We keep getting asked for a tilt and swing test table: a customer fixes a fuel tank, a battery or a piece of ship's equipment on top, then holds it at an angle or rocks it in a sine. I want our own two-axis machine. We'd build about twelve a year, each to order for one customer. It has to take 1,000 kg with its centre of gravity 600 mm above the table, and go to ±45° in roll and ±30° in pitch. The fastest full swings are 3 s in roll and 4 s in pitch; rate the axes for 10.5 and 6.2 kN m. Moving both at once is wanted too, but that may be smaller and slower. Most work is long runs at around 10 s, and I'd like 5,000 hours of those at full load and angle before a rebuild. It must hold any angle without power, and a failed drive mustn't drop the load.

Customers' fixtures fit a plain 1,500 mm square top and clamp over its edge, so nothing may stick up through it. The bare machine should stay inside a 2.3 m square even when tilted, with the level top no higher than 1.9 m for loading, and weigh under 2.2 tonnes so an ordinary forklift can place it. It's bolted down with M16 floor anchors, stands indoors behind a fence, and gets splashed when a tank leaks. Power is 400 V three phase; our control cabinet stands apart and should plug in.

It's a mid-priced machine: cost counts, but not ahead of a long working life. We have the usual special-machine shop for fabrication, machining, painting and assembly, and can call on foundries, forges, profile cutters, sheet metal firms, heat treaters, grinders, platers, moulders and the bearing and drive catalogues.

## Design

## A tonne balanced above its axes

The load wants to fall outward at every angle. If the table's top lies 230 mm above the axes, the load's centre is 830 mm above them. At 45° it gives 9.81 × 0.83 × sin 45° = 5.8 kN m. A 3 s sine adds 3.45 rad/s² at the ends, so 1,000 × 0.83² × 3.45 = 2.4 kN m more. The table and the specimen's own inertia account for the rest of the 10.5 kN m rating. Peak speeds are 94°/s in roll and 47°/s in pitch.

Axes through the load's centre would remove most of that torque. But the table would then sweep a radius of √(750² + 690²) = 1,019 mm, which leaves 131 mm a side within 2.3 m for frame, bearing and drive. I put a universal joint under the table, on a pedestal.

## Two legs, one for each axis

Gearing in the joint would be compact, but at a 100 mm gear radius 10.5 kN m is 105 kN on the teeth. Hydraulic cylinders bring a power pack and oil to a hall that has 400 V. I use two electric cylinders, one in front and one at the left, with upper pins 450 mm from the centre at pivot height. The front pin lies on the roll axis, so rolling doesn't change that leg's length. The left leg's length does depend on both angles, so each axis has its own absolute encoder.

The roll lever is 442 mm when level but only 182 mm with the left side fully down. There the rod needs 10.5 / 0.182 = 58 kN. With upper pins at 350 mm the lever falls to 130 mm and the force rises to 81 kN. At 550 mm the leg would have to close to 967 mm, shorter than it can.

That closed length also sets the height. The roll leg works from 1,058 to 1,667 mm and reaches its buffer at 1,043. A pivot 100 mm lower would ask for 965. So the pivot stands at 1,480 and the top at 1,710 mm. The roll leg's lower pin sits 78 mm lower than the pitch leg's to gain stroke.

## Folded cylinders

A motor in line would add its 505 mm to the roll leg, so both motors stand beside the barrel and drive the screw by a toothed belt.

| | Roll | Pitch |
|---|---|---|
| Ball screw | 40 × 20 | 40 × 12 |
| Belt teeth | 32 to 56 | 22 to 56 |
| Feed per motor turn | 11.43 mm | 4.71 mm |
| Motor, stall and peak | 85 and 160 N m | 18 and 45 N m |
| Rod force, stall and peak | 41 and 77 kN | 21 and 52 kN |
| Torque at the shortest lever | 7.4 and 13.9 kN m | 6.4 and 16 kN m |
| Speed when level | 104°/s | 51°/s |

The forces are 2π × torque × 0.87 / feed. The fastest roll swing passes the continuous torque only near the end where the left side is down; I estimate 60 N m rms at the motor, to be confirmed.

Two steep taper roller bearings hold the screw's foot. Thrust goes from them through the steel case floor into the clevis, so barrel and tie rods are spared the working thrust. Belt case, front cap and barrel are aluminium; the case is milled from a block, since twelve a year of each size won't repay a casting pattern.

## Joints that let the legs lean

Each leg needs a two-axis gimbal at both ends, and its rod may turn in the barrel, or the leg would bind. The four gimbals are alike: a 42CrMo4 shaft in taper bearings, crossed by a hardened 40 mm pin in needle bearings. At 58 kN over a 302 mm span the shaft's middle sees 4.4 kN m. Its 76 mm section, less flats and pin hole, has a modulus near 33,000 mm³, so about 130 MPa before the notch effect of the hole and its pressed pin; the fatigue strength there has to be worked out before release.

The centre joint is a one-piece cross with four 50 mm journals in 32010 bearings. Covers press the outer rings through peeled shims, so preload is set after the blocks are bolted down. Blocks are S355 plate, flame-cut and bored. They stand on seats milled after welding and stress relief, each on one round and one diamond pin.

## A stiff frame under the weight limit

The leaning roll leg puts 58 × 382/1,058 = 21 kN sideways on the pivot. A bare 180 × 10 tube would give about 4.5 mm there, so four 15 mm fins run down it to a radius of 530 mm.

A solid base 1,800 mm square and 105 mm thick would weigh 2.7 tonnes. Instead a 15 mm deck and a 12 mm floor plate enclose half-lapped ribs. Thick tapped pads sit only under the legs. The table has the same kind of ribs under a 12 mm top, 90 mm deep in all and open below, with its pads underneath so that the top stays plain. Plates are laser-cut, and slots locate the ribs in each other, which suits one-off welding without large fixtures.

## Running out of travel

The roll leg's length alone doesn't give the roll angle once the table is pitched, so the roll limit sits at the centre joint. A rotary switch opens at 45.5°. At 46° a polyurethane buffer under the table meets a conical cradle, at the same roll angle for every pitch. Each cylinder also has limit switches and end buffers.

Spring-applied brakes hold the load. With both axes at full angle the rods carry an estimated 45 and 38 kN. Without friction that turns the motors back with 45 × 11.43/2π = 82 N m and 38 × 4.71/2π = 28 N m, against brakes of 140 and 36 N m.

## Cables that cross moving joints

Cables plug into the rear wall, run through slots in the ribs, and rise through glands. Each kind of socket has its own coding. The two sensor cables to the table hang in 400 mm loops between clips that part to about 285 mm within the range, so neither gland nor sensor is flexed. The roll motor's power cable has 800 mm free, because that leg also leans sideways.

## Building and servicing it

Motors, screws, belts, bearings, seals and sensors are bought. The legs are pinned to the deck first. The centre joint is bolted to the upturned table, which is then turned over and set on the pedestal; its pins are driven from below. Each leg is wound out onto its pins. Stays and stop cradles follow, and the cables come last.

Every bearing joint has a grease nipple. The belt is checked through side windows. A new belt means propping the table and taking off clevis and case floor; I accept that for a short leg. A loose prop could slip from under the top-heavy table, so a rigid strut of 60 × 60 × 6 steel angle bolts to a lug on the deck and to the table's rim, beside the leg. It is for the level table with the specimen off: 2 kN on the edge above it puts 2 kN on the strut, which would buckle near 86 kN. After a belt has broken, a hoist first has to bring the table level. When not in use, the strut lies bolted to two more lugs at the right of the deck.

## Check against the brief

- **Load and angles:** met; both legs reach ±45° and ±30° at least 9 mm short of their buffers.
- **Swings and torque:** met by calculation, with 13.9 kN m peak against 10.5 and 16 against 6.2. Speed margins are about 9% and 8%, just past level where the rods run fastest. Heating is to be tested.
- **Both axes together:** met in reduced form. The second axis is held to 60% of its range and roll to periods of 5 s or more. The roll and pitch rods then carry an estimated 38 and 18 kN at most, against 77 and 52 kN at peak.
- **5,000 h at 10 s:** to be tested. The roll leg's thrust bearing governs, at an estimated 9,200 h. At 3 s it falls to about 880 h, so continuous fast running means early bearing changes.
- **Holding without power:** met by the brake torques above.
- **Failed drive:** to be tested for a servo fault, missed for a broken belt. The brake alone should stop the fastest roll swing by 48°, on the buffer; where it stops the fastest pitch swing is still to be calculated. One belt links each screw to its brake, so a broken belt would let the load run into the stops, which can't take a fall from level. That is the main weak spot, and a reason for the fence and for belt checks. Before release each ball screw needs a spring-applied brake of its own, sized to stop the fastest swing and hold the load, which closes in mid-swing only if the belt breaks: together with the motor's brake, and with friction helping, it could put 2 × 88 = 176 kN on the roll rod, whose needle bearings reach their static limit at 2 × 58 = 116 kN. The added brake may lengthen the legs and raise the top, which has 190 mm to spare.
- **Needle bearings:** about 29 kN each in the fastest roll swing, with an estimated static safety of only 2. In a stop at the motor's peak, friction helps to brake, so the rod could see up to 2π × 160 / (11.43 × 0.87) = 101 kN. That is 50.5 kN on each, which leaves 58 / 50.5 = 1.1. Whether that is enough for pins that only rock must be settled with the bearing maker before release; if not, the forks need larger bearings.
- **Top:** met, 1,500 mm square and plain.
- **Space:** met, 2.0 m square with the bare table tilted, and 1,710 mm high.
- **Mass:** met on an estimate of 1,800 kg; weigh the first one. Placing it by forklift is missed: the base lies flat on the floor and has no fork pockets. It needs a lifting frame before release, wider than the table, that hangs the base by its eyes from the forks; the truck's rating with the load's centre 1 m out on the forks has to be worked out.
- **Floor and supply:** met, sixteen M16 anchors and 400 V, with plug-in cables.
- **Splashes:** seals, glands and overhanging belt covers are provided; to be tested.
- **Cost:** not costed; bought parts and shop hours have to be priced before a mid-range price can be promised.

The model doesn't yet have the ball screws' own brakes or the lifting frame.

design.py (build123d, millimetres) builds the pieces and their assembly, and ends with product, the parts list, where each made piece names the folder of its shop programs. Its other words: bodies: what moves as one, the first standing still; joins: how the copies of a body hold; joints: a tree, each at 0 in the pose drawn; stops: copies that meet at the end of a range; loops: pins that close a linkage; couples: gears, screws, belts and cables; cables: drawn only; order: each copy with the way it comes from, and how far; show: about six seconds of the product at work; carries: the load of its use; yearly: how many are made in a year; spec: the ratings, loads, sizes and flows of such a product; drives: what moves each axis; tools: tool points with their payload; tolerances: datums, sizes and fits that matter, by piece. Part 1 of 4:

FILE: design.py
"""Two-axis tilt and swing test table: 1000 kg, roll +-45 deg, pitch +-30 deg, two folded servo cylinders."""

import math

from build123d import *


def by_leg(pitch, roll):
    return {"pitch": pitch, "roll": roll}


# ---------------------------------------------------------------- axes
PITCH_RANGE, ROLL_RANGE = 30, 45
RANGES = by_leg(PITCH_RANGE, ROLL_RANGE)
PITCH_POSE, ROLL_POSE = 4.5, 0.6
PIVOT_Z = 1480
FOOT_R, HEAD_R = 700, 450  # a leg's lower and upper gimbal, from the centre line
PAYLOAD, PAYLOAD_H = 1000, 600  # kg, and its centre of gravity over the table top
EDGE_BREAK, CORNER_BREAK = 0.4, 1  # on the cut edges that a hand meets, and on the corners of deck and table top

# ---------------------------------------------------------------- base
FLOOR, FLOOR_T, FLOOR_CLIP = 2000, 12, 200
DECK, DECK_Z = 1800, 105
DECK_T, WALL_T = 15, 12
WALL_H = DECK_Z - DECK_T - FLOOR_T
RIB_T, LAP_PLAY = 10, 0.4  # ribs of base and table cross in half laps
SNIPE = 10  # corners that clear another seam's bead
BASE_RIBS = (-550, -200, 0, 200, 550)
CABLE_WAYS, WAY_H = ((100, 130), (700, 160)), 46  # slots in the ribs: middle and length
WINDOW_LAND, WINDOW_R = 35, 25  # windows in the floor plate, through which the ribs are welded
EYE_PITCH, EYES, EYE_T, EYE_CLIP, EYE_HOLE = 394, 5, 12, 30, 50
EYE_L, EYE_H = (FLOOR - DECK) / 2, DECK_Z - FLOOR_T
ANCHOR_HOLE = 18  # for M16 floor anchors
PAD_T, PAD_PLAY = 25, 1  # tapped pads in deck and table, and the gap that they are welded across
DECK_PAD_W, DECK_PAD_L, DECK_PAD_R = 80, 230, 10  # each is pushed into a corner of its window in the deck, and lies flush
SEAT_DEPTH, SEAT_MARGIN = 2, 5  # the blocks' seats are milled once the weldments are stress relieved
COLUMN_WAY, COLUMN_WAY_AT = 36, (-40, 40)  # cables go from the base into the column
# Cable glands in the deck (thread, x, y), and where their cables pass the ribs (x)
LEG_CABLES = ("power", "encoder", "lower switch", "upper switch")
GLANDS = by_leg(((25, -150, -510), (16, -150, -470), (12, -150, -438), (12, -150, -410)),
                ((40, -745, 260), (16, -700, 260), (12, -668, 260), (12, -640, 260)))
LANES, CENTRE_LANES = by_leg((-95, -120, -138, -150), [x for _, x, _ in GLANDS["roll"]]), (-48, -58, -68)
# Each kind of socket has a coding of its own, and takes no other kind's plug: entry thread and pins
SOCKET_KINDS = {"Power socket": (32, 8), "Motor socket": (20, 6), "Signal socket": (20, 17), "Sensor socket": (16, 8), "Limit socket": (16, 5)}
# They sit on two plates that unscrew from windows in the rear wall: kind, and x and z from the plate's middle
SOCKETS = by_leg((("Motor socket", 7, 0), ("Signal socket", -31, 0), ("Limit socket", -63, 0),
                  ("Sensor socket", 61, 12), ("Sensor socket", 61, -12), ("Limit socket", 39, 0)),
                 (("Power socket", -50, 0), ("Signal socket", 2, 0), ("Limit socket", 45, 0)))
SOCKET_PLATE, SOCKET_PLATE_T, SOCKET_PLATE_R, SOCKET_PLATE_X = (186, 66), 5, 5, by_leg(-105, -670)
SOCKET_WINDOW, SOCKET_SCREW, SOCKET_SCREW_AT = (150, 46), 6, (85, 22)
GLAND_PITCH = 1.5  # of all glands and sockets
EARTH_SCREW, EARTH_X = 8, 140  # for the frame's own earth lead, in the rear wall

# ---------------------------------------------------------------- pedestal
COLUMN_D = 180
COLUMN_WALL = 10
HEAD_PLATE, HEAD_PLATE_T = 240, 20
HEAD_GLANDS = ((12, -20, -15), (12, 20, -15), (12, 0, 15))  # for the angle encoders and the roll limit switch
FIN_T, FIN_FOOT_R, FIN_KNEE, FIN_TOP_R = 15, 530, 100, 160
FIN_SCALLOP_R, FIN_SCALLOP_H = 13, 9  # clears the tap under each bolt of the head plate
SHELF, SHELF_T, SHELF_Z = 336, 12, 1108
GUSSET_T, GUSSET_L, GUSSET_H, GUSSET_TIP, GUSSET_RS = 12, 85, 200, 12, (270, 465)
# A strut of steel angle holds the level table while a leg is open. It bolts to a lug on the deck and to the rim above, and is stowed on two more lugs
STRUT, STRUT_T, STRUT_ROOT_R, STRUT_HEEL, STRUT_END = 60, 6, 8, 35, 30  # heel and ends, from the holes
STRUT_SCREW, STRUT_SCREW_L, STRUT_X = 12, 35, 400  # beside the leg's middle
STRUT_LUG_W, STRUT_LUG_H, STRUT_LUG_T, STRUT_LUG_HOLE = 60, 70, 12, 45

# ---------------------------------------------------------------- table
TABLE, TABLE_H = 1500, 90
TABLE_T, TABLE_RIBS = 12, (-575, -200, 200, 575)
TABLE_RIB_H = TABLE_H - TABLE_T
PAD_RECESS = 10  # the blocks' soles lie this far inside the rim
# Each pad drops into a cell of the ribs, and rests on a post cut from the column's tube
TABLE_PAD, LEG_PAD_L = (b - a - RIB_T - 2 * PAD_PLAY for a, b in (TABLE_RIBS[1:3], TABLE_RIBS[:2]))
NIB_W, NIB_X = 12, 120  # two nibs on each edge keep the pad's gap, and are filed to the welded cell
PAD_POST_L = TABLE_RIB_H - PAD_RECESS + SEAT_DEPTH - PAD_T
LEG_PAD_Y, PAD_CLIP, PAD_VENT, PAD_VENT_X = (TABLE_RIBS[0] + TABLE_RIBS[1]) / 2, 15, 9, 45

# ---------------------------------------------------------------- bearing blocks of centre joint and gimbals
AXIS_H, BLOCK_FOOT = 150, 200
FOOT_AXIS_H = by_leg(AXIS_H, 72)  # the roll leg stands lower, which gives it room for its stroke and a longer lever
BLOCK_ROOT_R = 11  # left by the cutter
BLOCK_BOLT, BLOCK_BOLT_HOLE, DOWEL_D, DOWEL_L, DOWEL_DEPTH, DOWEL_X = 16, 17.5, 12, 24, 13, 60
# Each block stands on one round and one diamond pin, m6, pressed into S7 in the plate and sliding in E7 in the block
DOWEL_M6, DOWEL_TIGHT, DOWEL_SLIDE, DIAMOND_WAIST, DIAMOND_LAND = 12.01, 11.97, 12.04, 9.6, 3.5
# A stay shares a shaft's thrust, up to 30 kN, between its two blocks. The roll blocks have no room for one, and take 53 kN on a
# wider sole. At the legs' feet the thrust is 8 kN at most, which a plain block bears.
STAY_D, STAY_THREAD, STAY_GRIP, CENTRE_STAY_H, GIMBAL_STAY_H = 40, 28, 26, 70, 48  # heights over the sole
STAY_SHIM = 1  # a laminated washer, peeled to the gap that the bolted blocks leave
ROLL_BLOCK_T, ROLL_STEP, ROLL_STEP_R, ROLL_BOLT_Z = 90, 70, 5, 69  # the step lies this far from the axis
HOLD_DOWN, HOLD_DOWN_AT = 9, ((35, -95), (35, -122))  # holes in the roll block's step, to screw it to the mill's plate
# Taper roller bearings: bore, outside, width, width of the outer ring, contact angle, rollers and their diameter
PIVOT_BEARING = (50, 80, 20, 15.5, 16, 24, 6.8)  # 32010
THRUST_BEARING = (30, 72, 20.75, 14, 29, 14, 8.4)  # 31306
JOURNAL_D, SEAT_D = PIVOT_BEARING[:2]
JOURNAL_FIT, SCREW_FIT, SEAT_FIT = 0.03, 0.01, 0.03  # n6 and k5 on shafts; N7 for needle and thrust bearings
SEAL_D, SEAL_W, LIP_D, LIP_T = 60, 8, 70, 3  # shaft seal 60 x 80 x 8 behind a lip
CONE_Z = 16  # the inner ring's back, from the block's inner face
CUP_Z = CONE_Z + PIVOT_BEARING[2]
SHIM_T = 1  # peeled from 2 in layers of 0.05 once the blocks are bolted down, for 0 to 0.05 of preload on the pair
SPIGOT_BORE, PILOT_PLAY = 68, 0.06
COVER_T = 10
LEAD_IN = 1  # chamfer on bores, spigots and shaft ends
# gimbal
BLOCK_GAP, BLOCK_T, BLOCK_FOOT_H, BLOCK_HEAD, BLOCK_HEAD_R = 250, 50, 90, 120, 12
BLOCK_BOLT_X, BLOCK_CBORE, BLOCK_CBORE_H = 84, 25, 16
HEAD_RELIEF = 8  # the head blocks' inner edges clear the pitch rod when the table rolls onto its stop
COVER_SCREW, COVER_SCREW_X, COVER_THREAD = 8, 41, 18
BOSS_D, BOSS_BORE, BOSS_H = 66, 52, 2
# centre joint
CENTRE_GAP, CENTRE_T = 140, 42
CENTRE_HEAD, CENTRE_FOOT_H, CENTRE_BOLT_X = 110, 32, 80
CENTRE_SCREW, CENTRE_PCD, CENTRE_SCREWS, CENTRE_THREAD = 6, 95, 8, 13
CROSS_HUB, CROSS_T, CROSS_R = 92, 65, 11
MAGNET_THREAD, MAGNET_DEPTH = 8, 13  # in the journals' ends, for the encoders' magnets
ENCODER_PILOT, ENCODER_PCD, ENCODER_SCREW, ENCODER_D, ENCODER_FLANGE, ENCODER_BODY, ENCODER_H = 20, 41, 4, 50, 5, 32, 20
ENCODER_NIPPLE_R, ENCODER_NIPPLE_ANGLE, PITCH_ENCODER_TURN = 30.5, 30, -45  # turned, its cable passes between stop and roll block
# Grease nipple M6, DIN 71412 A
GREASE_NIPPLE_D, GREASE_NIPPLE_DEEP, GREASE_NIPPLE_AF, GREASE_NIPPLE_BODY = 6, 5.5, 7, 3
GREASE_NIPPLE_ANGLE, GREASE_NIPPLE_Z, GREASE_NIPPLE_OUT, GREASE_NIPPLE_HEAD = 0, 3, 0, 6.5
FUNNEL_HEAD, FUNNEL_SEAT, GREASE_WAY = 3, 11, 3  # flush nipple M6, DIN 3405 A, its counterbore, and the drilling behind it

# ---------------------------------------------------------------- service loops
# The cables of the roll encoder and the rotary limit switch swing between a clip on the head plate and one on their roll block
LOOP_L, LOOP_TURN, LEAD_R = 400, 30, 20  # free length, the angle of both clips to the roll axis, and the fixed bend into the sensor
HEAD_CLIP, ROLL_CLIP = (35, 112), (24, 82)  # the clips' screws: x and y on the head plate, x and z on the roll block's step
CLIP_SCREW, CLIP_SCREW_L, CLIP_THREAD = 5, 12, 10
CLIP_WASHER, CLIP_SPRING_WASHER = (10, 1), (9.2, 1.2)  # across and thick; both are captive on the screw
CLIP_WASHERS_T = CLIP_WASHER[1] + CLIP_SPRING_WASHER[1]
# Rubber-lined steel P-clip for a 6 mm cable, band 12 wide, M5
P_CLIP_D, P_CLIP_W, P_CLIP_T, P_CLIP_GAP, P_CLIP_BEND = 6, 12, 0.8, 0.2, 1.5
P_CLIP_HOLE, P_CLIP_HX, P_CLIP_END = 5.3, 11.5, 17.5
P_CLIP_LINER, P_CLIP_WIDE, P_CLIP_RUN, P_CLIP_ARC = 1.5, 14.4, 4, 275
P_CLIP_Z, P_CLIP_GRIP = P_CLIP_D / 2 + P_CLIP_LINER + P_CLIP_T, 2 * P_CLIP_T + P_CLIP_GAP  # heights of the cable's axis and the screw's seat
# The roll leg also leans 8 deg sideways when the rolled table pitches. Free lengths from the deck's glands to its motor's plug and its tie rod
LEG_LOOP_L = by_leg({}, {"power": 800, "upper switch": 500})
LOOP_TIE_Z, LOOP_TIE_SLANT = 120, 45  # the switch cable is tied across that rod, over the lower switch, so that it stands off the belt case

# ---------------------------------------------------------------- roll stops
# A buffer on a post under each side of the table meets a cradle beside the centre joint. The cradle is a cone about the pitch axis,
# so they meet at the same roll angle at every pitch. Each takes 450 J, with 70 kN, in the next 4.5 deg
ROLL_STOP, STOP_X, STOP_FACE = 46, 185, 34  # the buffer's face, from the pivot
STOP_D, STOP_BUFFER_H, STOP_DOME_R, STOP_STUD, STOP_STUD_L, STOP_THREAD = 80, 50, 150, 12, 20, 24
CRADLE_W, CRADLE_H, CRADLE_T = 170, 75, 72
CRADLE_SCREW, CRADLE_SCREW_AT, CRADLE_CBORE, CRADLE_GRIP, CRADLE_THREAD = 12, (30, 16), 20, 30, 24

# ---------------------------------------------------------------- gimbal shaft, pin and forks
SHAFT_D, SHAFT_BELLY_D, BELLY_L, TAPER_L, SHAFT_PLAY = 64, 76, 50, 140, 2
FLATS, FLATS_L = 60, 170
PIN_D, PIN_PRESS, PIN_PLAY, PIN_L = 40, 0.05, 0.01, 105
# Needle bearing NK 40/20, with a machined outer ring
NEEDLE_BEARING_BORE, NEEDLE_BEARING_OD, NEEDLE_BEARING_L = 40, 50, 20
NEEDLE_BEARING_NEEDLE, NEEDLE_BEARING_N, NEEDLE_BEARING_WALL, NEEDLE_BEARING_EDGE = 2.5, 41, 2.5, 0.3
NEEDLE_SEAT = NEEDLE_BEARING_OD - SEAT_FIT
WASHER_D, WASHER_BORE, WASHER_T, WASHER_PLAY = 58, 40.6, 2, 0.25
FORK_GAP, FORK_W = FLATS + 2 * (WASHER_T + WASHER_PLAY), 112
CAP_D, CAP_T, CAP_SPIGOT_H, CAP_SCREW, CAP_PCD, CAP_THREAD = 88, 8, 3, 6, 70, 11
CLEVIS_W, CLEVIS_THROAT, CLEVIS_THROAT_R, CLEVIS_H = 96, 46, 11, 100
CLEVIS_FLANGE, CLEVIS_FLANGE_T, CLEVIS_RECESS_H, CLEVIS_NIPPLE_Z = 164, 14, 48, 62
CLEVIS_SCREW, CLEVIS_SCREW_AT = 10, (30, 70)
ROD_FORK_H = by_leg(108, 92)
ROD_FORK_SPIGOT, TIP_RECESS, TIP_RECESS_H = 6, 40, 8  # the spigot backs the weld; the recess takes the screw's tip
ROD_FORK_RIDGE, ROD_FORK_GABLE = by_leg(57, 51), by_leg(48, 40)  # the throat is gabled, so that the leg can lean along its shaft

# ---------------------------------------------------------------- cylinder; heights are along the leg from the lower pin
LEG_SHUT, STROKE = by_leg(1039, 1043), by_leg(456, 634)
CASE_W, CASE_NOSE, CASE_R, CASE_FLOOR_T, CASE_H = by_leg(165, 215), 82.5, 6, 12, 96  # the nose lies toward +y, the motor toward -y
CASE_L = by_leg(322, 362)
CASE_Z = CLEVIS_H + CASE_FLOOR_T
CASE_SCREW, CASE_SCREW_EDGE, CASE_SCREW_MIDDLE, CASE_THREAD = 8, 9, -62, 21
# A round pin centres the floor, and with it the screw's bearings, on the barrel, and a diamond pin clocks it; both are pressed into the floor
CASE_DOWEL_M6, CASE_DOWEL_TIGHT, CASE_DOWEL_SLIDE, CASE_DOWEL_L, CASE_DOWEL_DEPTH, CASE_DOWEL_OFF = 6.01, 5.98, 6.03, 20, 11, 16
CASE_DIAMOND_G6, CASE_DIAMOND_WAIST, CASE_DIAMOND_LAND = 5.99, 4.8, 1  # its head takes up 0.1 either way in the holes' distance
CASE_DOWEL_POSITION = 0.05  # the holes are reamed in one set-up with the bore on the screw's axis
BELT_ROOM_R, BELT_ROOM_NECK, BELT_ROOM_H = 76, (-30, -60), 43
BELT_ROOM_W, BELT_ROOM_END = by_leg(130, 176), by_leg(-225, -260)
BELT_WINDOW, BELT_WINDOW_Y = 110, -139  # one in each side, through which the belt is looked at and plucked while it is tensioned
BELT_COVER, BELT_COVER_T, BELT_COVER_R, BELT_COVER_Y, BELT_COVER_SKIRT = (164, 86), 3, 3, -150, 18  # it hangs below the floor as a drip edge
BELT_COVER_SCREW, BELT_COVER_THREAD, BELT_COVER_SCREW_Y, BELT_COVER_SCREW_ZS = 5, 9, 63, (120, 160)
POCKET_R = 11
LEDGE_T, LEDGE_HOLE = 12, 44  # carries barrel and lower buffer
LEDGE_SEAL, HUB_SEAL = (40, 62, 7), (45, 72, 8)  # shaft seals keep the grease of ball screw and thrust bearings off the belt
BARREL_Z = CASE_Z + BELT_ROOM_H + LEDGE_T
BREATHER_THREAD, BREATHER_L, BREATHER_Y = 20, 12, by_leg(-205, -235)
PORT_THREAD, PORT_L = 16, 5  # the barrel breathes by this plug; with the table level, the ball nut's nipple lies behind it
BELT_PITCH, BELT_Z, BELT_TEETH, BELT_W, BELT_CENTRES = 8, 133.5, by_leg(80, 87), by_leg(30, 36), by_leg(158, 169.2)
BELT_BACK, BELT_LAND = 1.55, 0.69  # from the pitch line
BELT_TOOTH = ((0.95, 3.15), (1.75, 2.6), (2.35, 1.55), (2.75, 0))  # half a tooth: along the belt, depth
MOTOR_TEETH, SCREW_TEETH = by_leg(22, 32), 56
GROOVE_D, GROOVE_DEPTH, GROOVE_TIP_R = 5.4, 3.5, 0.8  # the 8M groove, with rounded tips
PULLEY_Z, PULLEY_H, PULLEY_WEB, PULLEY_BELL, PULLEY_HUB = 114, 39, 10, 124, HUB_SEAL[0]  # a bell over the thrust housing
KEYS, KEY_HUB = {8: (7, 4), 12: (8, 5)}, 3.3  # DIN 6885: for each width, the height and the depth in the shaft
SCREW_KEY, MOTOR_KEY = (8, 32), by_leg((8, 40), (12, 70))  # width and length
SCREW_KEYS = (0, 180)  # two keys share the screw's 280 N m
HOUSING_D, HOUSING_FLANGE, HOUSING_FLANGE_T, HOUSING_L = 84, 122, 14, 54
HOUSING_SHOULDER, HOUSING_SHOULDER_T, HOUSING_PCD, HOUSING_SCREW, HOUSING_SCREWS = 56, 7.5, 106, 8, 6
HOUSING_SEAT_R, HOUSING_ROOT_R, THRUST_BEARING_EDGE = 1.2, 1, 1.5  # radii at the shoulder and under the flange, and the outer rings' chamfer
HOUSING_SEAT_H = THRUST_BEARING[2] + 1 + HUB_SEAL[2]
HOUSING_Z = CASE_Z + HOUSING_FLANGE_T - HOUSING_L
UPPER_CUP_Z = HOUSING_Z + HOUSING_L - HOUSING_SEAT_H
LOWER_CUP_Z = UPPER_CUP_Z - HOUSING_SHOULDER_T
SHOULDER_Z = PULLEY_Z + PULLEY_H  # the ball screw's shoulder bears on the pulley's hub
PULLEY_HUB_L = SHOULDER_Z - UPPER_CUP_Z - THRUST_BEARING[2]
SCREW_D, SCREW_END_L, SCREW_LAND, SCREW_TIP_D, SCREW_TIP_L = 40, 99, 15, 25, 15  # the seal runs on the plain land
# With 1000 kg at full angle, the roll screw's rated life is 16,000 h at a period of 10 s, 5,300 h at 5 s and 1,400 h at 3 s
SCREW_LEAD, SCREW_RATINGS = by_leg(12, 20), by_leg((75, 150), (95, 170))  # kN, dynamic and static
LOCK_NUT_D, LOCK_NUT_H, FINE_PITCH = 45, 12, 1.5
NUT_D, NUT_L, NUT_FLANGE, NUT_FLANGE_T = 63, 108, 96, 14
NUT_PCD, NUT_SCREW, NUT_SCREWS, NUT_THREAD, NUT_CBORE, NUT_CBORE_H = 82, 6, 8, 15, 10.5, 6.5
# Air passes the piston by four holes, and leaves the hollow rod along two flats of the nut and by two holes over the piston.
PISTON_VENT, ROD_VENT, ROD_VENT_Z, NUT_FLAT = 6, 4, 46.5, 1.5
# A long buffer gives 15 and takes 400 J. The roll leg meets its short, lower one only when the roll stop is fully squeezed
BUFFER, BUFFER_T, LONG_BUFFER, LONG_BUFFER_L, BUFFER_GIVE = (98, 78), 6, (98, 82), 45, 15
STOP_TUBE_L = 66  # behind the pitch leg's upper buffer, it shortens the stroke
STOP_LENGTHS = {"Buffer": BUFFER_T, "Long buffer": LONG_BUFFER_L, "Stop tube": STOP_TUBE_L}
LOWER_STOP, UPPER_STOP = by_leg("Long buffer", "Buffer"), by_leg(("Stop tube", "Long buffer"), ("Long buffer",))
NUT_Z = {leg: BARREL_Z + STOP_LENGTHS[LOWER_STOP[leg]] for leg in RANGES}  # with the leg shut
SCREW_L = {leg: NUT_Z[leg] + NUT_L + STROKE[leg] + BUFFER_GIVE - SHOULDER_Z for leg in RANGES}
TIP_BUSH_D, TIP_BUSH_BORE, TIP_BUSH_L = 61.5, 25.2, 9.8
CIRCLIP_AT, CIRCLIP_GROOVE, CIRCLIP_T = 10, 23.9, 1.2  # DIN 471
PISTON_D, PISTON_L = 99, 44
PISTON_TORQUE, PISTON_TIMING = 400, 2  # N m against the rod's shoulder, and deg by which its holes may then stand off the fork's pin
PISTON_SCREW, PISTON_SCREW_L, PISTON_GROOVE_W = 8, 12, 10  # four set screws lock the piston in a plain groove of the rod's thread
GUIDE_STRIP_EDGE, GUIDE_STRIP_W, GUIDE_STRIP_D, GUIDE_GROOVE_D = 2, 9.7, 99.9, 96.8
GUIDE_STRIP_ZS = (GUIDE_STRIP_EDGE, PISTON_L - GUIDE_STRIP_EDGE - GUIDE_STRIP_W)
MAGNET_STRIP_W, MAGNET_GROOVE_D = 6, 95
MAGNET_STRIP_Z = (PISTON_L - MAGNET_STRIP_W) / 2
PISTON_Z = {leg: NUT_Z[leg] + NUT_FLANGE_T for leg in RANGES}
ROD_D, ROD_PLAY = 75, 0.2  # 0.08 is left of the play when the rod is plated and its bush pressed in
ROD_BORE, ROD_THREAD, ROD_THREAD_L, ROD_RELIEF, ROD_RELIEF_D = 62, 70, 43, 4, 67.8
ROD_BEVEL = 5.4  # leaves a root face of 1: the fork is welded through the whole wall, ground flush and crack tested
NUT_SEAT_L = 95  # the rod is bored out to pilot the ball nut
ROD_FORK_PILOT = ROD_BORE - 0.4
ROD_Z = {leg: PISTON_Z[leg] + PISTON_L - ROD_THREAD_L for leg in RANGES}
ROD_L = {leg: LEG_SHUT[leg] - ROD_FORK_H[leg] - ROD_Z[leg] for leg in RANGES}
BARREL_D = 112
BARREL_BORE, BARREL_SEAT, BARREL_PLAY = 100, 111, 0.1  # its ends are turned to fit their seats
BARREL_L = {leg: PISTON_Z[leg] + PISTON_L + STROKE[leg] + sum(STOP_LENGTHS[piece] for piece in UPPER_STOP[leg]) - BARREL_Z for leg in RANGES}
FRONT_CAP, FRONT_CAP_T, FRONT_CAP_R, FRONT_CAP_RECESS = 136, 47, 6, 9
FRONT_CAP_Z = {leg: BARREL_Z + BARREL_L[leg] - FRONT_CAP_RECESS for leg in RANGES}
BARREL_ENDS = (CASE_Z + CASE_H - BARREL_Z + 1, FRONT_CAP_RECESS + 1)
BUSH_D, BUSH_PRESS, BUSH_L, ROD_HOLE, WIPER_D, WIPER_H = 85, 0.1, 26, 77, 87, 7
BUSH_NIPPLE_Z, NIPPLE_THREAD = (FRONT_CAP_RECESS + BUSH_L + FRONT_CAP_T - WIPER_H) / 2, 8  # feeds the room between bush and wiper
TIE_D, TIE_X, TIE_HOLE, TIE_IN_CASE, TIE_THREAD_L, TIE_CBORE, TIE_CBORE_H = 12, 50, 13, 24, 30, 28, 16  # tie rods
# Flange nut M12, DIN 6923
FLANGE_NUT_PLAIN_D, FLANGE_NUT_PLAIN_S, FLANGE_NUT_PLAIN_M, FLANGE_NUT_PLAIN_DC, FLANGE_NUT_PLAIN_EDGE = TIE_D, 18, 12, 26, 1.8
TIE_TAPPED = TIE_IN_CASE + 3
TIE_Z = CASE_Z + CASE_H - TIE_IN_CASE
TIE_L = {leg: FRONT_CAP_Z[leg] + FRONT_CAP_T - 1 - TIE_Z for leg in RANGES}
SWITCH_TIE, SWITCH_ANGLE, SWITCH_R, SWITCH_L, SWITCH_CLIP_H = 135, 17, 60, 30, 12
SWITCH_EYE, SWITCH_PAST = 21, 3  # it opens when the magnet passes its eye, this far past the range, and stays open until it comes back

# ---------------------------------------------------------------- servo motors: frame 130 for pitch, and frame 180 for roll
MOTOR, MOTOR_SPIGOT, MOTOR_PCD, MOTOR_SCREW = by_leg(130, 180), by_leg(110, 114.3), by_leg(145, 200), by_leg(8, 12)
MOTOR_FLANGE_T, MOTOR_SHAFT, MOTOR_SHAFT_L = by_leg(12, 18), by_leg(28, 42), by_leg(54, 79)
MOTOR_SHIELD_L, MOTOR_FRAME_L, MOTOR_REAR_L = by_leg(92, 110), by_leg(40, 275), by_leg(60, 80)
MOTOR_COVER_L, MOTOR_COVER_D = by_leg(37, 40), 100
STATOR_D, ROTOR_D, STACK_Z, WINDING_H = by_leg(122, 166), by_leg(84, 92), by_leg(37, 60), by_leg(12, 24)
MOTOR_BEARING = by_leg((30, 62, 16), (45, 85, 19))
BRAKE_D, BRAKE_Z, BRAKE_H = by_leg(112, 160), by_leg(22, 25), by_leg(34, 50)
POWER_SOCKET, ENCODER_SOCKET_Z = by_leg((23, 20), (40, 220)), by_leg(33, 55)  # connector size, and height on the frame
MOTOR_TURN = by_leg(-90, 0)  # which way the connectors face
MOTOR_Z, MOTOR_DECK_T, WELL_PLAY = by_leg(171, 194), by_leg(8, 10), 4
MOTOR_SLIDE, TAKE_UP = 12, 3  # the motor slides 9 in to take the belt off, and is drawn out by a screw to tension it
SLIDE_Y = MOTOR_SLIDE / 2 - TAKE_UP
CLAMP_PLATE, CLAMP_PLATE_T, CLAMP_PLATE_HOLE = by_leg(124, 170), by_leg(10, 12), by_leg(70, 92)
DRAW_SCREW, DRAW_THREAD = by_leg(5, 6), by_leg(16, 20)
DRAW_Z = {leg: MOTOR_Z[leg] - MOTOR_DECK_T[leg] - CLAMP_PLATE_T[leg] / 2 for leg in RANGES}
MOTOR_SCREW_X = {leg: MOTOR_PCD[leg] / 2 * math.sqrt(0.5) for leg in RANGES}
MOTOR_TORQUE, MOTOR_RPM, EFFICIENCY = by_leg((18, 45), (85, 160)), by_leg(5000, 4200), 0.87  # N m at stall and at peak
MOTOR_KT = by_leg(1.15, 1.3)  # N m per A: 350 V and 330 V of back EMF at top speed
BRAKE_TORQUE = by_leg(36, 140)

# ---------------------------------------------------------------- screws: pitch, tap drill, clearance hole, head, head height, key
METRIC = {4: (0.7, 3.3, 4.5, 7, 4, 3), 5: (0.8, 4.2, 5.5, 8.5, 5, 4), 6: (1, 5, 6.6, 10, 6, 5), 8: (1.25, 6.8, 9, 13, 8, 6),
          10: (1.5, 8.5, 11, 16, 10, 8), 12: (1.75, 10.2, 13.5, 18, 12, 10), 16: (2, 14, 17.5, 24, 16, 14)}
SUNK_HEAD = 2.24  # ISO 10642, times the thread

LOW = (Align.CENTER, Align.CENTER, Align.MIN)
HIGH = (Align.CENTER, Align.CENTER, Align.MAX)
QUARTERS = (0, 90, 180, 270)
SIDES = (1, -1)
LEGS = by_leg(0, -90)  # the front leg, and its like at the left side


def polar(r, angle):
    return r * math.cos(math.radians(angle)), r * math.sin(math.radians(angle))


def bolt_circle(pcd, count, start=0):
    return [polar(pcd / 2, start + 360 * k / count) for k in range(count)]


def corners(x, y):
    return [(x, y), (-x, y), (-x, -y), (x, -y)]


def turned(point, angle):
    (c, s), (x, y) = polar(1, angle), point
    return x * c - y * s, x * s + y * c


def at_height(points, z):
    return Locations(*[(x, y, z) for x, y in points])


def circles(part, d, z):
    """The round edges of this diameter about the z axis at this height."""
    return [e for e in part.edges().filter_by(GeomType.CIRCLE) if abs(2 * e.radius - d) < 1e-3 and (e.arc_center - Vector(0, 0, z)).length < 1e-3]


def top_edges(plate):
    return plate.faces().sort_by(Axis.Z)[-1].outer_wire().edges()


def section(*points):
    """Half the section of a turned piece, from (diameter, z) points."""
    with BuildSketch(Plane.XZ) as half:
        Polygon(*[(d / 2, z) for d, z in points], align=None)
    return half.sketch


def tapped(d, depth):
    """Blind tapped holes, drilled three pitches deeper than their thread."""
    pitch, core = METRIC[d][:2]
    Cylinder(d / 2, depth, align=HIGH, mode=Mode.SUBTRACT)
    Cylinder(core / 2, depth + 3 * pitch, align=HIGH, mode=Mode.SUBTRACT)


def cover_holes(d, depth):
    # Drilled right through, so that the block can be screwed to the mill's plate
    Cylinder(d / 2, depth, align=HIGH, mode=Mode.SUBTRACT)
    Hole(METRIC[d][1] / 2)


def dowel_hole(d, depth=DOWEL_DEPTH):
    """Blind and reamed; it ends in the point of a 118 deg drill."""
    Cylinder(d / 2, depth, align=HIGH, mode=Mode.SUBTRACT)
    with Locations((0, 0, -depth)):
        Cone(0, d / 2, 0.3 * (d - 0.2), align=HIGH, mode=Mode.SUBTRACT)


def nipple_seat(depth=None):
    """Counterbore and thread of a flush nipple: tapped right through, or blind."""
    CounterBoreHole(GREASE_NIPPLE_D / 2, FUNNEL_SEAT / 2, FUNNEL_HEAD, depth)


def facing_y(y, z):
    """A place on the side of a piece, whose z points to +y."""
    return Pos(0, y, z) * Rot(-90, 0, 0)


def countersunk(d, depth=None):
    CounterSinkHole(METRIC[d][2] / 2, SUNK_HEAD * d / 2, depth, counter_sink_angle=90)


def block_holes(gap, thickness, along):
    """Where a pair of bearing blocks, their shaft along x, has its bolts or dowels."""
    return corners((gap + thickness) / 2, along)


GIMBAL_BOLTS, GIMBAL_DOWELS = (block_holes(BLOCK_GAP, BLOCK_T, y) for y in (BLOCK_BOLT_X, DOWEL_X))
CENTRE_BOLTS, CENTRE_DOWELS = (block_holes(CENTRE_GAP, CENTRE_T, y) for y in (CENTRE_BOLT_X, DOWEL_X))
ROLL_BOLTS = CENTRE_BOLTS + corners(CENTRE_GAP / 2 + ROLL_BOLT_Z, CENTRE_BOLT_X)
LEG_PAD_BOLTS, LEG_PAD_DOWELS = ([(x, y - HEAD_R - LEG_PAD_Y) for x, y in holes] for holes in (GIMBAL_BOLTS, GIMBAL_DOWELS))
HOLD_DOWN_HOLES = [(side * x, y) for x, y in HOLD_DOWN_AT for side in SIDES]
DECK_PADS = {leg: [Rot(0, 0, a) * Pos(side * (BLOCK_GAP + BLOCK_T) / 2, -FOOT_R) for side in SIDES] for leg, a in LEGS.items()}
DECK_PAD_BOLTS, DECK_PAD_DOWELS = ([(0, side * y) for side in SIDES] for y in (BLOCK_BOLT_X, DOWEL_X))
PAD_VENTS = corners(PAD_VENT_X, PAD_VENT_X)
EYE_XS = [(k - (EYES - 1) / 2) * EYE_PITCH for k in range(EYES)]
ANCHORS = [turned((x + EYE_PITCH / 2, (DECK + EYE_L) / 2), a) for a in QUARTERS for x in EYE_XS[:-1]]
HEAD_Z, FOOT_SEAT_Z = PIVOT_Z - AXIS_H + SEAT_DEPTH, DECK_Z - SEAT_DEPTH
RISE = {leg: PIVOT_Z - FOOT_SEAT_Z - FOOT_AXIS_H[leg] for leg in LEGS}
COLUMN_L = HEAD_Z - HEAD_PLATE_T - DECK_Z
CROSS_END, SHAFT_END = CENTRE_GAP / 2 + CUP_Z, BLOCK_GAP / 2 + CUP_Z
TABLE_Z, PAD_Z = AXIS_H - PAD_RECESS, AXIS_H - SEAT_DEPTH  # the rim's lower edge and the pads' undersides, over the pivot
STRUT_PITCH = PIVOT_Z + TABLE_Z + TABLE_RIB_H / 2 - DECK_Z - STRUT_LUG_HOLE  # between its holes
STRUT_LUGS = [(a, STRUT_X) for a in LEGS.values()] + [(90, side * STRUT_PITCH / 2) for side in SIDES]  # side of the deck, and place along it
STOP_POST_Z = STOP_FACE + STOP_BUFFER_H
STOP_POST_L = PAD_Z - STOP_POST_Z
STOP_SLOT_X, STOP_SLOT_W, STOP_SLOT_H = TABLE_RIBS[2] - STOP_X, RIB_T + 2 * PAD_PLAY, PAD_Z - TABLE_Z
CRADLE_R = round(CENTRE_GAP / 2 + CENTRE_T - sum(turned((STOP_X, STOP_FACE), -ROLL_STOP)), 1)  # of its 45 deg cone, at the block's face
CRADLE_HOLES = [(side * CRADLE_SCREW_AT[0], CRADLE_SCREW_AT[1] - AXIS_H) for side in SIDES]
CASE_END = {leg: CASE_NOSE - CASE_L[leg] for leg in LEGS}
CASE_SCREWS = {leg: [(side * (CASE_W[leg] / 2 - CASE_SCREW_EDGE), y) for side in SIDES
                     for y in (CASE_NOSE - CASE_SCREW_EDGE, CASE_SCREW_MIDDLE, CASE_END[leg] + CASE_SCREW_EDGE)] for leg in LEGS}
CASE_DOWELS = {leg: [(holes[0][0] - CASE_DOWEL_OFF, holes[0][1]), (holes[-1][0], holes[-1][1] + CASE_DOWEL_OFF)] for leg, holes in CASE_SCREWS.items()}
BELT_COVER_HOLES = [(BELT_WINDOW_Y + side * BELT_COVER_SCREW_Y, z) for side in SIDES for z in BELT_COVER_SCREW_ZS]  # y and z on the leg
MOTOR_SCREWS = {leg: [(x, y - BELT_CENTRES[leg]) for x, y in corners(MOTOR_SCREW_X[leg], MOTOR_SCREW_X[leg])] for leg in LEGS}
MOTOR_SLOTS = {leg: [(x, y + SLIDE_Y) for x, y in MOTOR_SCREWS[leg]] for leg in LEGS}
HOUSING_HOLES = bolt_circle(HOUSING_PCD, HOUSING_SCREWS, 30)
ENCODER_HOLES, CENTRE_HOLES, CAP_HOLES = bolt_circle(ENCODER_PCD, 3, 90), bolt_circle(CENTRE_PCD, CENTRE_SCREWS, 180 / CENTRE_SCREWS), bolt_circle(CAP_PCD, 4)
ENCODER_NIPPLE = polar(ENCODER_NIPPLE_R, ENCODER_NIPPLE_ANGLE)
HEAD_CLIPS_AT = [Rot(0, 0, a) * Pos(*HEAD_CLIP, HEAD_PLATE_T) * Rot(0, 0, -LOOP_TURN) for a in (0, 180)]
ROLL_CLIP_AT = Pos(ROLL_CLIP[0], 0) * facing_y(-ROLL_STEP, ROLL_CLIP[1]) * Rot(0, 0, LOOP_TURN)
SOCKET_WALL_HOLES = [(x - middle, WALL_H / 2 + y) for middle in SOCKET_PLATE_X.values() for x, y in corners(*SOCKET_SCREW_AT)]


def leg_length(leg, angle):
    """Between the pins, when the leg's side of the table is raised by this angle."""
    out, up = polar(HEAD_R, angle)
    return math.hypot(FOOT_R - out, RISE[leg] + up)


def stroke_at(leg, angle):
    return round(leg_length(leg, angle)) - LEG_SHUT[leg]


PORT_Z = {leg: NUT_Z[leg] + NUT_FLANGE_T / 2 + stroke_at(leg, 0) for leg in LEGS}


def block_seats(thickness, *places):
    """Milled seats of blocks whose shaft lies along x."""
    with BuildSketch() as seats:
        with Locations(*places):
            RectangleRounded(thickness + 2 * SEAT_MARGIN, BLOCK_FOOT + 2 * SEAT_MARGIN, POCKET_R)
    return seats.sketch


def deck_pad_seat():
    return block_seats(BLOCK_T, (0, 0))


def head_plate_seats():
    """They run out at the plate's edges, where the stop cradles stand."""
    with BuildSketch() as seats:
        with Locations(*[(side * (CENTRE_GAP / 2 + CENTRE_T - SEAT_MARGIN), 0) for side in SIDES]):
            RectangleRounded(2 * CENTRE_T, HEAD_PLATE + 2 * POCKET_R, POCKET_R)
    return seats.sketch


def centre_pad_seats():
    return block_seats(ROLL_BLOCK_T, *[(side * (CENTRE_GAP + ROLL_BLOCK_T) / 2, 0) for side in SIDES])


def leg_pad_seats():
    return block_seats(BLOCK_T, *[(side * (BLOCK_GAP + BLOCK_T) / 2, -HEAD_R - LEG_PAD_Y) for side in SIDES])


# ================================================================ base
def make_floor_plate():
    lines = (WALL_T / 2 - DECK / 2, *BASE_RIBS, DECK / 2 - WALL_T / 2)
    cells = [((a + b) / 2, b - a - 2 * WINDOW_LAND) for a, b in zip(lines, lines[1:])]
    with BuildPart() as plate:
        with BuildSketch() as outline:
            Rectangle(FLOOR, FLOOR)
            chamfer(outline.vertices(), FLOOR_CLIP)
            for x, w in cells:
                for y, h in cells:
                    with Locations((x, y)):
                        RectangleRounded(w, h, WINDOW_R, mode=Mode.SUBTRACT)
        extrude(amount=FLOOR_T)
        chamfer(top_edges(plate), EDGE_BREAK)
        with at_height(ANCHORS, FLOOR_T):
            CounterSinkHole(ANCHOR_HOLE / 2, ANCHOR_HOLE / 2 + EDGE_BREAK, counter_sink_angle=90)
    return plate.part


def make_deck():
    with BuildPart() as deck:
        Box(DECK, DECK, DECK_T, align=LOW)
        chamfer(deck.edges().filter_by(Axis.Z), CORNER_BREAK)
        chamfer(top_edges(deck), EDGE_BREAK)
        with BuildSketch():
            with Locations(*[pad * Pos(PAD_PLAY / 2, PAD_PLAY / 2) for pad in DECK_PADS["pitch"] + DECK_PADS["roll"]]):
                RectangleRounded(DECK_PAD_W + PAD_PLAY, DECK_PAD_L + PAD_PLAY, DECK_PAD_R)
        extrude(amount=DECK_T, mode=Mode.SUBTRACT)
        with Locations(COLUMN_WAY_AT):
            Hole(COLUMN_WAY / 2)
        for thread, x, y in GLANDS["pitch"] + GLANDS["roll"]:
            with Locations((x, y)):
                Hole(thread / 2)
    return deck.part


def make_base_wall():
    """Each of the four walls runs out to one corner and butts against the next."""
    with BuildPart() as wall:
        with Locations((-WALL_T / 2, WALL_H / 2)):
            Box(DECK - WALL_T, WALL_H, WALL_T, align=LOW)
    return wall.part


def make_socket_wall():
    with BuildPart() as wall:
        add(make_base_wall())
        with BuildSketch():
            with Locations(*[(-x, WALL_H / 2) for x in SOCKET_PLATE_X.values()]):
                RectangleRounded(*SOCKET_WINDOW, SOCKET_PLATE_R)
        extrude(amount=WALL_T, mode=Mode.SUBTRACT)
        with Locations(*SOCKET_WALL_HOLES):
            Hole(SOCKET_SCREW / 2)
        with Locations((-EARTH_X, WALL_H / 2)):
            Hole(EARTH_SCREW / 2)
    return wall.part


def make_socket_plate(leg):
    with BuildPart() as plate:
        with BuildSketch():
            RectangleRounded(*SOCKET_PLATE, SOCKET_PLATE_R)
        extrude(amount=SOCKET_PLATE_T)
        with Locations(*corners(*SOCKET_SCREW_AT)):
            Hole(METRIC[SOCKET_SCREW][2] / 2)
        for kind, x, z in SOCKETS[leg]:
            with Locations((-x, z)):
                Hole(SOCKET_KINDS[kind][0] / 2)
    return plate.part


def lapped_rib(length, height, crossings, ways=()):
    """Slotted to half its height; the crossing ribs are the same piece upside down."""
    with BuildPart() as rib:
        with BuildSketch() as outline:
            Rectangle(length, height)
            chamfer(outline.vertices(), SNIPE)
            with Locations(*[(x, height / 4) for x in crossings]):
                Rectangle(RIB_T + LAP_PLAY, height / 2, mode=Mode.SUBTRACT)
            for x, way in ways:
                with Locations((x, 0), (-x, 0)):
                    SlotOverall(way, WAY_H, mode=Mode.SUBTRACT)
        extrude(amount=RIB_T)
    return rib.part


def make_base_rib():
    return lapped_rib(DECK - 2 * WALL_T, WALL_H, BASE_RIBS, CABLE_WAYS)


def make_deck_pad():
    with BuildPart() as pad:
        with BuildSketch():
            RectangleRounded(DECK_PAD_W, DECK_PAD_L, DECK_PAD_R)
        extrude(amount=PAD_T)
        extrude(Pos(0, 0, PAD_T) * deck_pad_seat(), SEAT_DEPTH, dir=(0, 0, -1), mode=Mode.SUBTRACT)
        with Locations(*DECK_PAD_BOLTS):
            Hole(BLOCK_BOLT / 2)
        with at_height(DECK_PAD_DOWELS, PAD_T - SEAT_DEPTH):
            dowel_hole(DOWEL_TIGHT)
    return pad.part


def make_eye():
    with BuildPart() as eye:
        with BuildSketch():
            Polygon((SNIPE, 0), (EYE_L, 0), (EYE_L, EYE_H - EYE_CLIP), (EYE_L - EYE_CLIP, EYE_H), (0, EYE_H), (0, SNIPE), align=None)
            with Locations((EYE_L / 2, EYE_H / 2)):
                Circle(EYE_HOLE / 2, mode=Mode.SUBTRACT)
        extrude(amount=EYE_T)
    return eye.part


# ================================================================ pedestal
def make_column(length=COLUMN_L):
    with BuildPart() as column:
        Cylinder(COLUMN_D / 2, length, align=LOW)
        Hole(COLUMN_D / 2 - COLUMN_WALL)
    return column.part


def make_fin():
    root = COLUMN_D / 2
    with BuildPart() as fin:
        with BuildSketch():
            Polygon((root + SNIPE, 0), (FIN_FOOT_R, 0), (FIN_FOOT_R, FIN_KNEE), (FIN_TOP_R, COLUMN_L), (root + SNIPE, COLUMN_L),
                    (root, COLUMN_L - SNIPE), (root, SNIPE), align=None)
            with Locations((round(math.hypot(*CENTRE_BOLTS[0])), COLUMN_L + FIN_SCALLOP_R - FIN_SCALLOP_H)):
                Circle(FIN_SCALLOP_R, mode=Mode.SUBTRACT)
        extrude(amount=FIN_T)
    return fin.part


def make_shelf():
    """One quarter of the stiffener, between two fins."""
    apex = FIN_T * math.sqrt(0.5)
    with BuildPart() as shelf:
        with BuildSketch():
            Polygon((apex, 0), (SHELF / 2, apex - SHELF / 2), (SHELF / 2, SHELF / 2 - apex), align=None)
            Circle(COLUMN_D / 2, mode=Mode.SUBTRACT)
            with Locations(polar(COLUMN_D / 2, 40), polar(COLUMN_D / 2, -40)):
                Circle(SNIPE, mode=Mode.SUBTRACT)
        extrude(amount=SHELF_T)
    return shelf.part


def make_gusset():
    with BuildPart() as gusset:
        with BuildSketch():
            Polygon((SNIPE, 0), (GUSSET_L, 0), (GUSSET_L, GUSSET_TIP), (GUSSET_TIP, GUSSET_H), (0, GUSSET_H), (0, SNIPE), align=None)
        extrude(amount=GUSSET_T)
    return gusset.part


def make_strut_lug():
    with BuildPart() as lug:
        with BuildSketch():
            with Locations((0, STRUT_LUG_H / 2)):
                Rectangle(STRUT_LUG_W, STRUT_LUG_H)
            with Locations((0, STRUT_LUG_HOLE)):
                Circle(METRIC[STRUT_SCREW][2] / 2, mode=Mode.SUBTRACT)
        extrude(amount=STRUT_LUG_T)
    return lug.part


def make_strut():
    """Rolled steel angle; its back, z = 0, lies on lug and rim."""
    length = STRUT_PITCH + 2 * STRUT_END
    with BuildPart() as strut:
        with Locations((0, STRUT_HEEL - STRUT / 2)):
            Box(length, STRUT, STRUT_T, align=LOW)
        with Locations((0, STRUT_HEEL - STRUT_T / 2)):
            Box(length, STRUT_T, STRUT, align=LOW)
        fillet(strut.edges().filter_by(Axis.X).sort_by_distance((0, STRUT_HEEL - STRUT_T, STRUT_T))[0], STRUT_ROOT_R)
        with Locations((STRUT_PITCH / 2, 0), (-STRUT_PITCH / 2, 0)):
            Hole(METRIC[STRUT_SCREW][2] / 2)
    return strut.part


def make_head_plate():
    with BuildPart() as plate:
        Box(HEAD_PLATE, HEAD_PLATE, HEAD_PLATE_T, align=LOW)
        extrude(Pos(0, 0, HEAD_PLATE_T) * head_plate_seats(), SEAT_DEPTH, dir=(0, 0, -1), mode=Mode.SUBTRACT)
        with Locations(*CENTRE_BOLTS):
            Hole(BLOCK_BOLT / 2)
        with Locations(*CENTRE_DOWELS):
            Hole(DOWEL_TIGHT / 2)
        for thread, x, y in HEAD_GLANDS:
            with Locations((x, y)):
                Hole(thread / 2)
        with Locations(*HEAD_CLIPS_AT):
            tapped(CLIP_SCREW, CLIP_THREAD)
    return plate.part

# ================================================================ table
def make_table_top():
    with BuildPart() as top:
        Box(TABLE, TABLE, TABLE_T, align=LOW)
        chamfer(top.edges().filter_by(Axis.Z), CORNER_BREAK)
        chamfer(top_edges(top), EDGE_BREAK)
    return top.part


def make_table_rim():
    with BuildPart() as rim:
        with Locations((-RIB_T / 2, TABLE_RIB_H / 2)):
            Box(TABLE - RIB_T, TABLE_RIB_H, RIB_T, align=LOW)
        lower, corner = rim.edges().filter_by(Axis.X).group_by(Axis.Y)[0], top_edges(rim).sort_by(Axis.X)[0]
        chamfer([*lower, corner], EDGE_BREAK)
        with Locations((STRUT_X, TABLE_RIB_H / 2)):  # for the strut's bolt; the four rims are alike
            Hole(METRIC[STRUT_SCREW][2] / 2)
    return rim.part


def make_table_rib():
    """Either long edge may be the free one, so both are broken."""
    with BuildPart() as rib:
        add(lapped_rib(TABLE - 2 * RIB_T, TABLE_RIB_H, TABLE_RIBS))
        rows = rib.edges().filter_by(Axis.X).group_by(Axis.Y)
        chamfer(rows[0] + rows[-1], EDGE_BREAK)
    return rib.part


def table_pad(length, seats, bolts, dowels):
    with BuildPart() as pad:
        with BuildSketch() as outline:
            Rectangle(TABLE_PAD, length)
            chamfer(outline.vertices(), PAD_CLIP)
            with Locations((0, NIB_X), (0, -NIB_X)):
                Rectangle(TABLE_PAD + 2 * PAD_PLAY, NIB_W)
            with Locations((NIB_X, 0), (-NIB_X, 0)):
                Rectangle(NIB_W, length + 2 * PAD_PLAY)
        extrude(amount=PAD_T)
        extrude(seats, SEAT_DEPTH, dir=(0, 0, 1), mode=Mode.SUBTRACT)
        with Locations(*PAD_VENTS):
            Hole(PAD_VENT / 2)
        with Locations(*bolts):
            Hole(BLOCK_BOLT / 2)
        with Locations(*[Pos(x, y, SEAT_DEPTH) * Rot(180, 0, 0) for x, y in dowels]):
            dowel_hole(DOWEL_TIGHT)
    return pad.part


def make_centre_pad():
    return table_pad(TABLE_PAD, centre_pad_seats(), ROLL_BOLTS, CENTRE_DOWELS)


def make_leg_pad():
    return table_pad(LEG_PAD_L, leg_pad_seats(), LEG_PAD_BOLTS, LEG_PAD_DOWELS)


def make_stop_post():
    """Stands on the centre pad's edge, astride the rib beside it."""
    with BuildPart() as post:
        Cylinder(STOP_D / 2, STOP_POST_L, align=LOW)
        with Locations((STOP_SLOT_X, 0, STOP_POST_L)):
            Box(STOP_SLOT_W, STOP_D, STOP_SLOT_H, align=HIGH, mode=Mode.SUBTRACT)
        with Locations(Rot(180, 0, 0)):
            tapped(STOP_STUD, STOP_THREAD)
    return post.part


# ================================================================ bearing blocks: the axis is z, the inner face z = 0, the sole y = -AXIS_H
def sole(thickness, axis_h=AXIS_H):
    return Plane(origin=(0, -axis_h, thickness / 2), x_dir=(1, 0, 0), z_dir=(0, -1, 0))


def bearing_seat(block, thickness):
    Hole(LIP_D / 2)
    with Locations((0, 0, LIP_T)):
        Cylinder(SEAT_D / 2, thickness, align=LOW, mode=Mode.SUBTRACT)
    chamfer(circles(block, SEAT_D, thickness), LEAD_IN)


def sole_holes(thickness, bolt_x, axis_h=AXIS_H):
    with Locations(sole(thickness, axis_h)):
        with Locations((bolt_x, 0), (-bolt_x, 0)):
            Hole(BLOCK_BOLT_HOLE / 2)
        with Locations((DOWEL_X, 0), (-DOWEL_X, 0)):
            dowel_hole(DOWEL_SLIDE)
            Cone(DOWEL_SLIDE / 2, DOWEL_SLIDE / 2 + LEAD_IN, LEAD_IN, align=HIGH, mode=Mode.SUBTRACT)


def stay_hole(thickness, height):
    with Locations((0, height - AXIS_H, thickness)):
        CounterBoreHole(BLOCK_BOLT_HOLE / 2, BLOCK_CBORE / 2, thickness - STAY_GRIP)


def make_gimbal_block(axis_h=AXIS_H):
    shoulder = BLOCK_FOOT_H - axis_h
    with BuildPart() as block:
        with BuildSketch() as outline:
            Rectangle(BLOCK_HEAD, BLOCK_HEAD)
            with Locations((0, shoulder - BLOCK_FOOT_H / 2)):
                Rectangle(BLOCK_FOOT, BLOCK_FOOT_H)
            fillet(outline.vertices().group_by(Axis.Y)[-1], BLOCK_HEAD_R)
            fillet([v for v in outline.vertices() if abs(v.Y - shoulder) < 0.1 and abs(v.X) < BLOCK_BOLT_X], BLOCK_ROOT_R)
        extrude(amount=BLOCK_T)
        bearing_seat(block, BLOCK_T)
        with at_height(corners(COVER_SCREW_X, COVER_SCREW_X), BLOCK_T):
            cover_holes(COVER_SCREW, COVER_THREAD)
        sole_holes(BLOCK_T, BLOCK_BOLT_X, axis_h)
        with Locations(sole(BLOCK_T, axis_h).offset(BLOCK_CBORE_H - BLOCK_FOOT_H)):
            with Locations((BLOCK_BOLT_X, 0), (-BLOCK_BOLT_X, 0)):
                Cylinder(BLOCK_CBORE / 2, 2 * BLOCK_CBORE_H, align=HIGH, mode=Mode.SUBTRACT)
    return block.part


def make_head_block():
    with BuildPart() as block:
        add(make_gimbal_block())
        stay_hole(BLOCK_T, GIMBAL_STAY_H)
        with BuildSketch(Plane.YZ):
            Polygon((BLOCK_HEAD / 2 - HEAD_RELIEF, 0), (BLOCK_HEAD / 2, 0), (BLOCK_HEAD / 2, HEAD_RELIEF), align=None)
        extrude(amount=BLOCK_HEAD / 2, both=True, mode=Mode.SUBTRACT)
    return block.part


def centre_outline():
    """Round-headed, so that the blocks of the two axes pass each other."""
    shoulder = CENTRE_FOOT_H - AXIS_H
    with BuildSketch() as outline:
        Circle(CENTRE_HEAD / 2)
        with Locations((0, -AXIS_H / 2)):
            Rectangle(CENTRE_HEAD, AXIS_H)
        with Locations((0, shoulder - CENTRE_FOOT_H / 2)):
            Rectangle(BLOCK_FOOT, CENTRE_FOOT_H)
        fillet([v for v in outline.vertices() if abs(v.Y - shoulder) < 0.1 and abs(v.X) < CENTRE_BOLT_X], BLOCK_ROOT_R)
    return outline.sketch


def make_centre_block():
    with BuildPart() as block:
        extrude(centre_outline(), CENTRE_T)
        bearing_seat(block, CENTRE_T)
        with at_height(CENTRE_HOLES, CENTRE_T):
            cover_holes(CENTRE_SCREW, CENTRE_THREAD)
        sole_holes(CENTRE_T, CENTRE_BOLT_X)
        stay_hole(CENTRE_T, CENTRE_STAY_H)
        with at_height(CRADLE_HOLES, CENTRE_T):
            tapped(CRADLE_SCREW, CRADLE_THREAD)
    return block.part


def make_stop_cradle():
    """Its back, z = 0, lies on a centre block's outer face, and its sole on the head plate; the buffer's thrust points at the edge between them."""
    with BuildPart() as cradle:
        with Locations((0, CRADLE_H / 2 - AXIS_H)):
            Box(CRADLE_W, CRADLE_H, CRADLE_T, align=LOW)
        with at_height(CRADLE_HOLES, CRADLE_T):
            CounterBoreHole(METRIC[CRADLE_SCREW][2] / 2, CRADLE_CBORE / 2, CRADLE_T - CRADLE_GRIP)
        Cone(CRADLE_R, CRADLE_R + CRADLE_T, CRADLE_T, align=LOW, mode=Mode.SUBTRACT)
    return cradle.part


def make_roll_block():
    with BuildPart() as block:
        extrude(centre_outline(), ROLL_BLOCK_T)
        with BuildSketch(Plane.YZ):
            with Locations((-ROLL_STEP, CENTRE_T)):
                RectangleRounded(2 * AXIS_H, ROLL_BLOCK_T, ROLL_STEP_R, align=Align.MIN)
        extrude(amount=CENTRE_HEAD, both=True, mode=Mode.SUBTRACT)
        bearing_seat(block, CENTRE_T)
        with at_height(CENTRE_HOLES, CENTRE_T):
            tapped(CENTRE_SCREW, CENTRE_THREAD)
        sole_holes(CENTRE_T, CENTRE_BOLT_X)
        with Locations(*[Pos(side * CENTRE_BOLT_X, -AXIS_H, ROLL_BOLT_Z) * Rot(90, 0, 0) for side in SIDES]):
            Hole(BLOCK_BOLT_HOLE / 2)
        with Locations(*HOLD_DOWN_HOLES):
            Hole(HOLD_DOWN / 2)
        with Locations(ROLL_CLIP_AT):
            tapped(CLIP_SCREW, CLIP_THREAD)
    return block.part


def make_stay(gap):
    length = gap - STAY_SHIM
    with BuildPart() as stay:
        Cylinder(STAY_D / 2, length)
        chamfer(stay.edges().filter_by(GeomType.CIRCLE), LEAD_IN)
        with Locations(Pos(0, 0, length / 2), Pos(0, 0, -length / 2) * Rot(180, 0, 0)):
            tapped(BLOCK_BOLT, STAY_THREAD)
    return stay.part


def spigot_length(thickness):
    return thickness - CUP_Z - SHIM_T


def cover_spigot(cover, thickness):
    """Pilots in the bearing seat, and presses on the outer ring through a shim."""
    length = spigot_length(thickness)
    Cylinder((SEAT_D - PILOT_PLAY) / 2, length, align=HIGH)
    Cylinder(SPIGOT_BORE / 2, length, align=HIGH, mode=Mode.SUBTRACT)
    chamfer(circles(cover, SEAT_D - PILOT_PLAY, -length), LEAD_IN)


def make_gimbal_cover():
    with BuildPart() as cover:
        with BuildSketch():
            RectangleRounded(BLOCK_HEAD, BLOCK_HEAD, BLOCK_HEAD_R)
        extrude(amount=COVER_T)
        with BuildSketch(Plane.XY.offset(COVER_T)):
            Circle(BOSS_D / 2)
            Circle(BOSS_BORE / 2, mode=Mode.SUBTRACT)
        extrude(amount=BOSS_H)
        cover_spigot(cover, BLOCK_T)
        with at_height(corners(COVER_SCREW_X, COVER_SCREW_X), COVER_T):
            countersunk(COVER_SCREW)
        with Locations((0, 0, COVER_T)):
            nipple_seat()
    return cover.part


def centre_cover(nipple):
    with BuildPart() as cover:
        Cylinder(CENTRE_HEAD / 2, COVER_T, align=LOW)
        cover_spigot(cover, CENTRE_T)
        with at_height(CENTRE_HOLES, COVER_T):
            countersunk(CENTRE_SCREW)
        with Locations(nipple):
            Hole(GREASE_NIPPLE_D / 2)
    return cover.part


def make_centre_cover():
    return centre_cover((0, 0))


def make_encoder_cover():
    with BuildPart() as cover:
        add(centre_cover(ENCODER_NIPPLE))
        Hole(ENCODER_PILOT / 2)
        with Locations(*ENCODER_HOLES):
            Hole(ENCODER_SCREW / 2)
    return cover.part


def journal(gap):
    """Seal land and bearing seat at the end of a shaft between blocks this far apart, as (diameter, z)."""
    shoulder, end, seat = gap / 2 + CONE_Z, gap / 2 + CUP_Z, JOURNAL_D + JOURNAL_FIT
    return [(SEAL_D, shoulder - 3 * LEAD_IN), (SEAL_D - 2 * LEAD_IN, shoulder), (seat, shoulder), (seat, end - LEAD_IN), (seat - 2 * LEAD_IN, end)]


def make_cross():
    with BuildPart() as arm:
        revolve(section((0, CROSS_HUB / 2), (SEAL_D, CROSS_HUB / 2), *journal(CENTRE_GAP), (0, CROSS_END)), Axis.Z)
        with Locations((0, 0, CROSS_END)):
            tapped(MAGNET_THREAD, MAGNET_DEPTH)
    with BuildPart() as cross:
        with BuildSketch() as hub:
            Rectangle(CROSS_HUB, CROSS_T)
            Rectangle(CROSS_T, CROSS_HUB)
            fillet(hub.vertices().sort_by_distance((0, 0, 0))[:4], CROSS_R)
        extrude(amount=CROSS_T / 2, both=True)
        with Locations(*[Rot(0, 0, a) * Rot(0, 90, 0) for a in QUARTERS]):
            add(arm.part)
    return cross.part
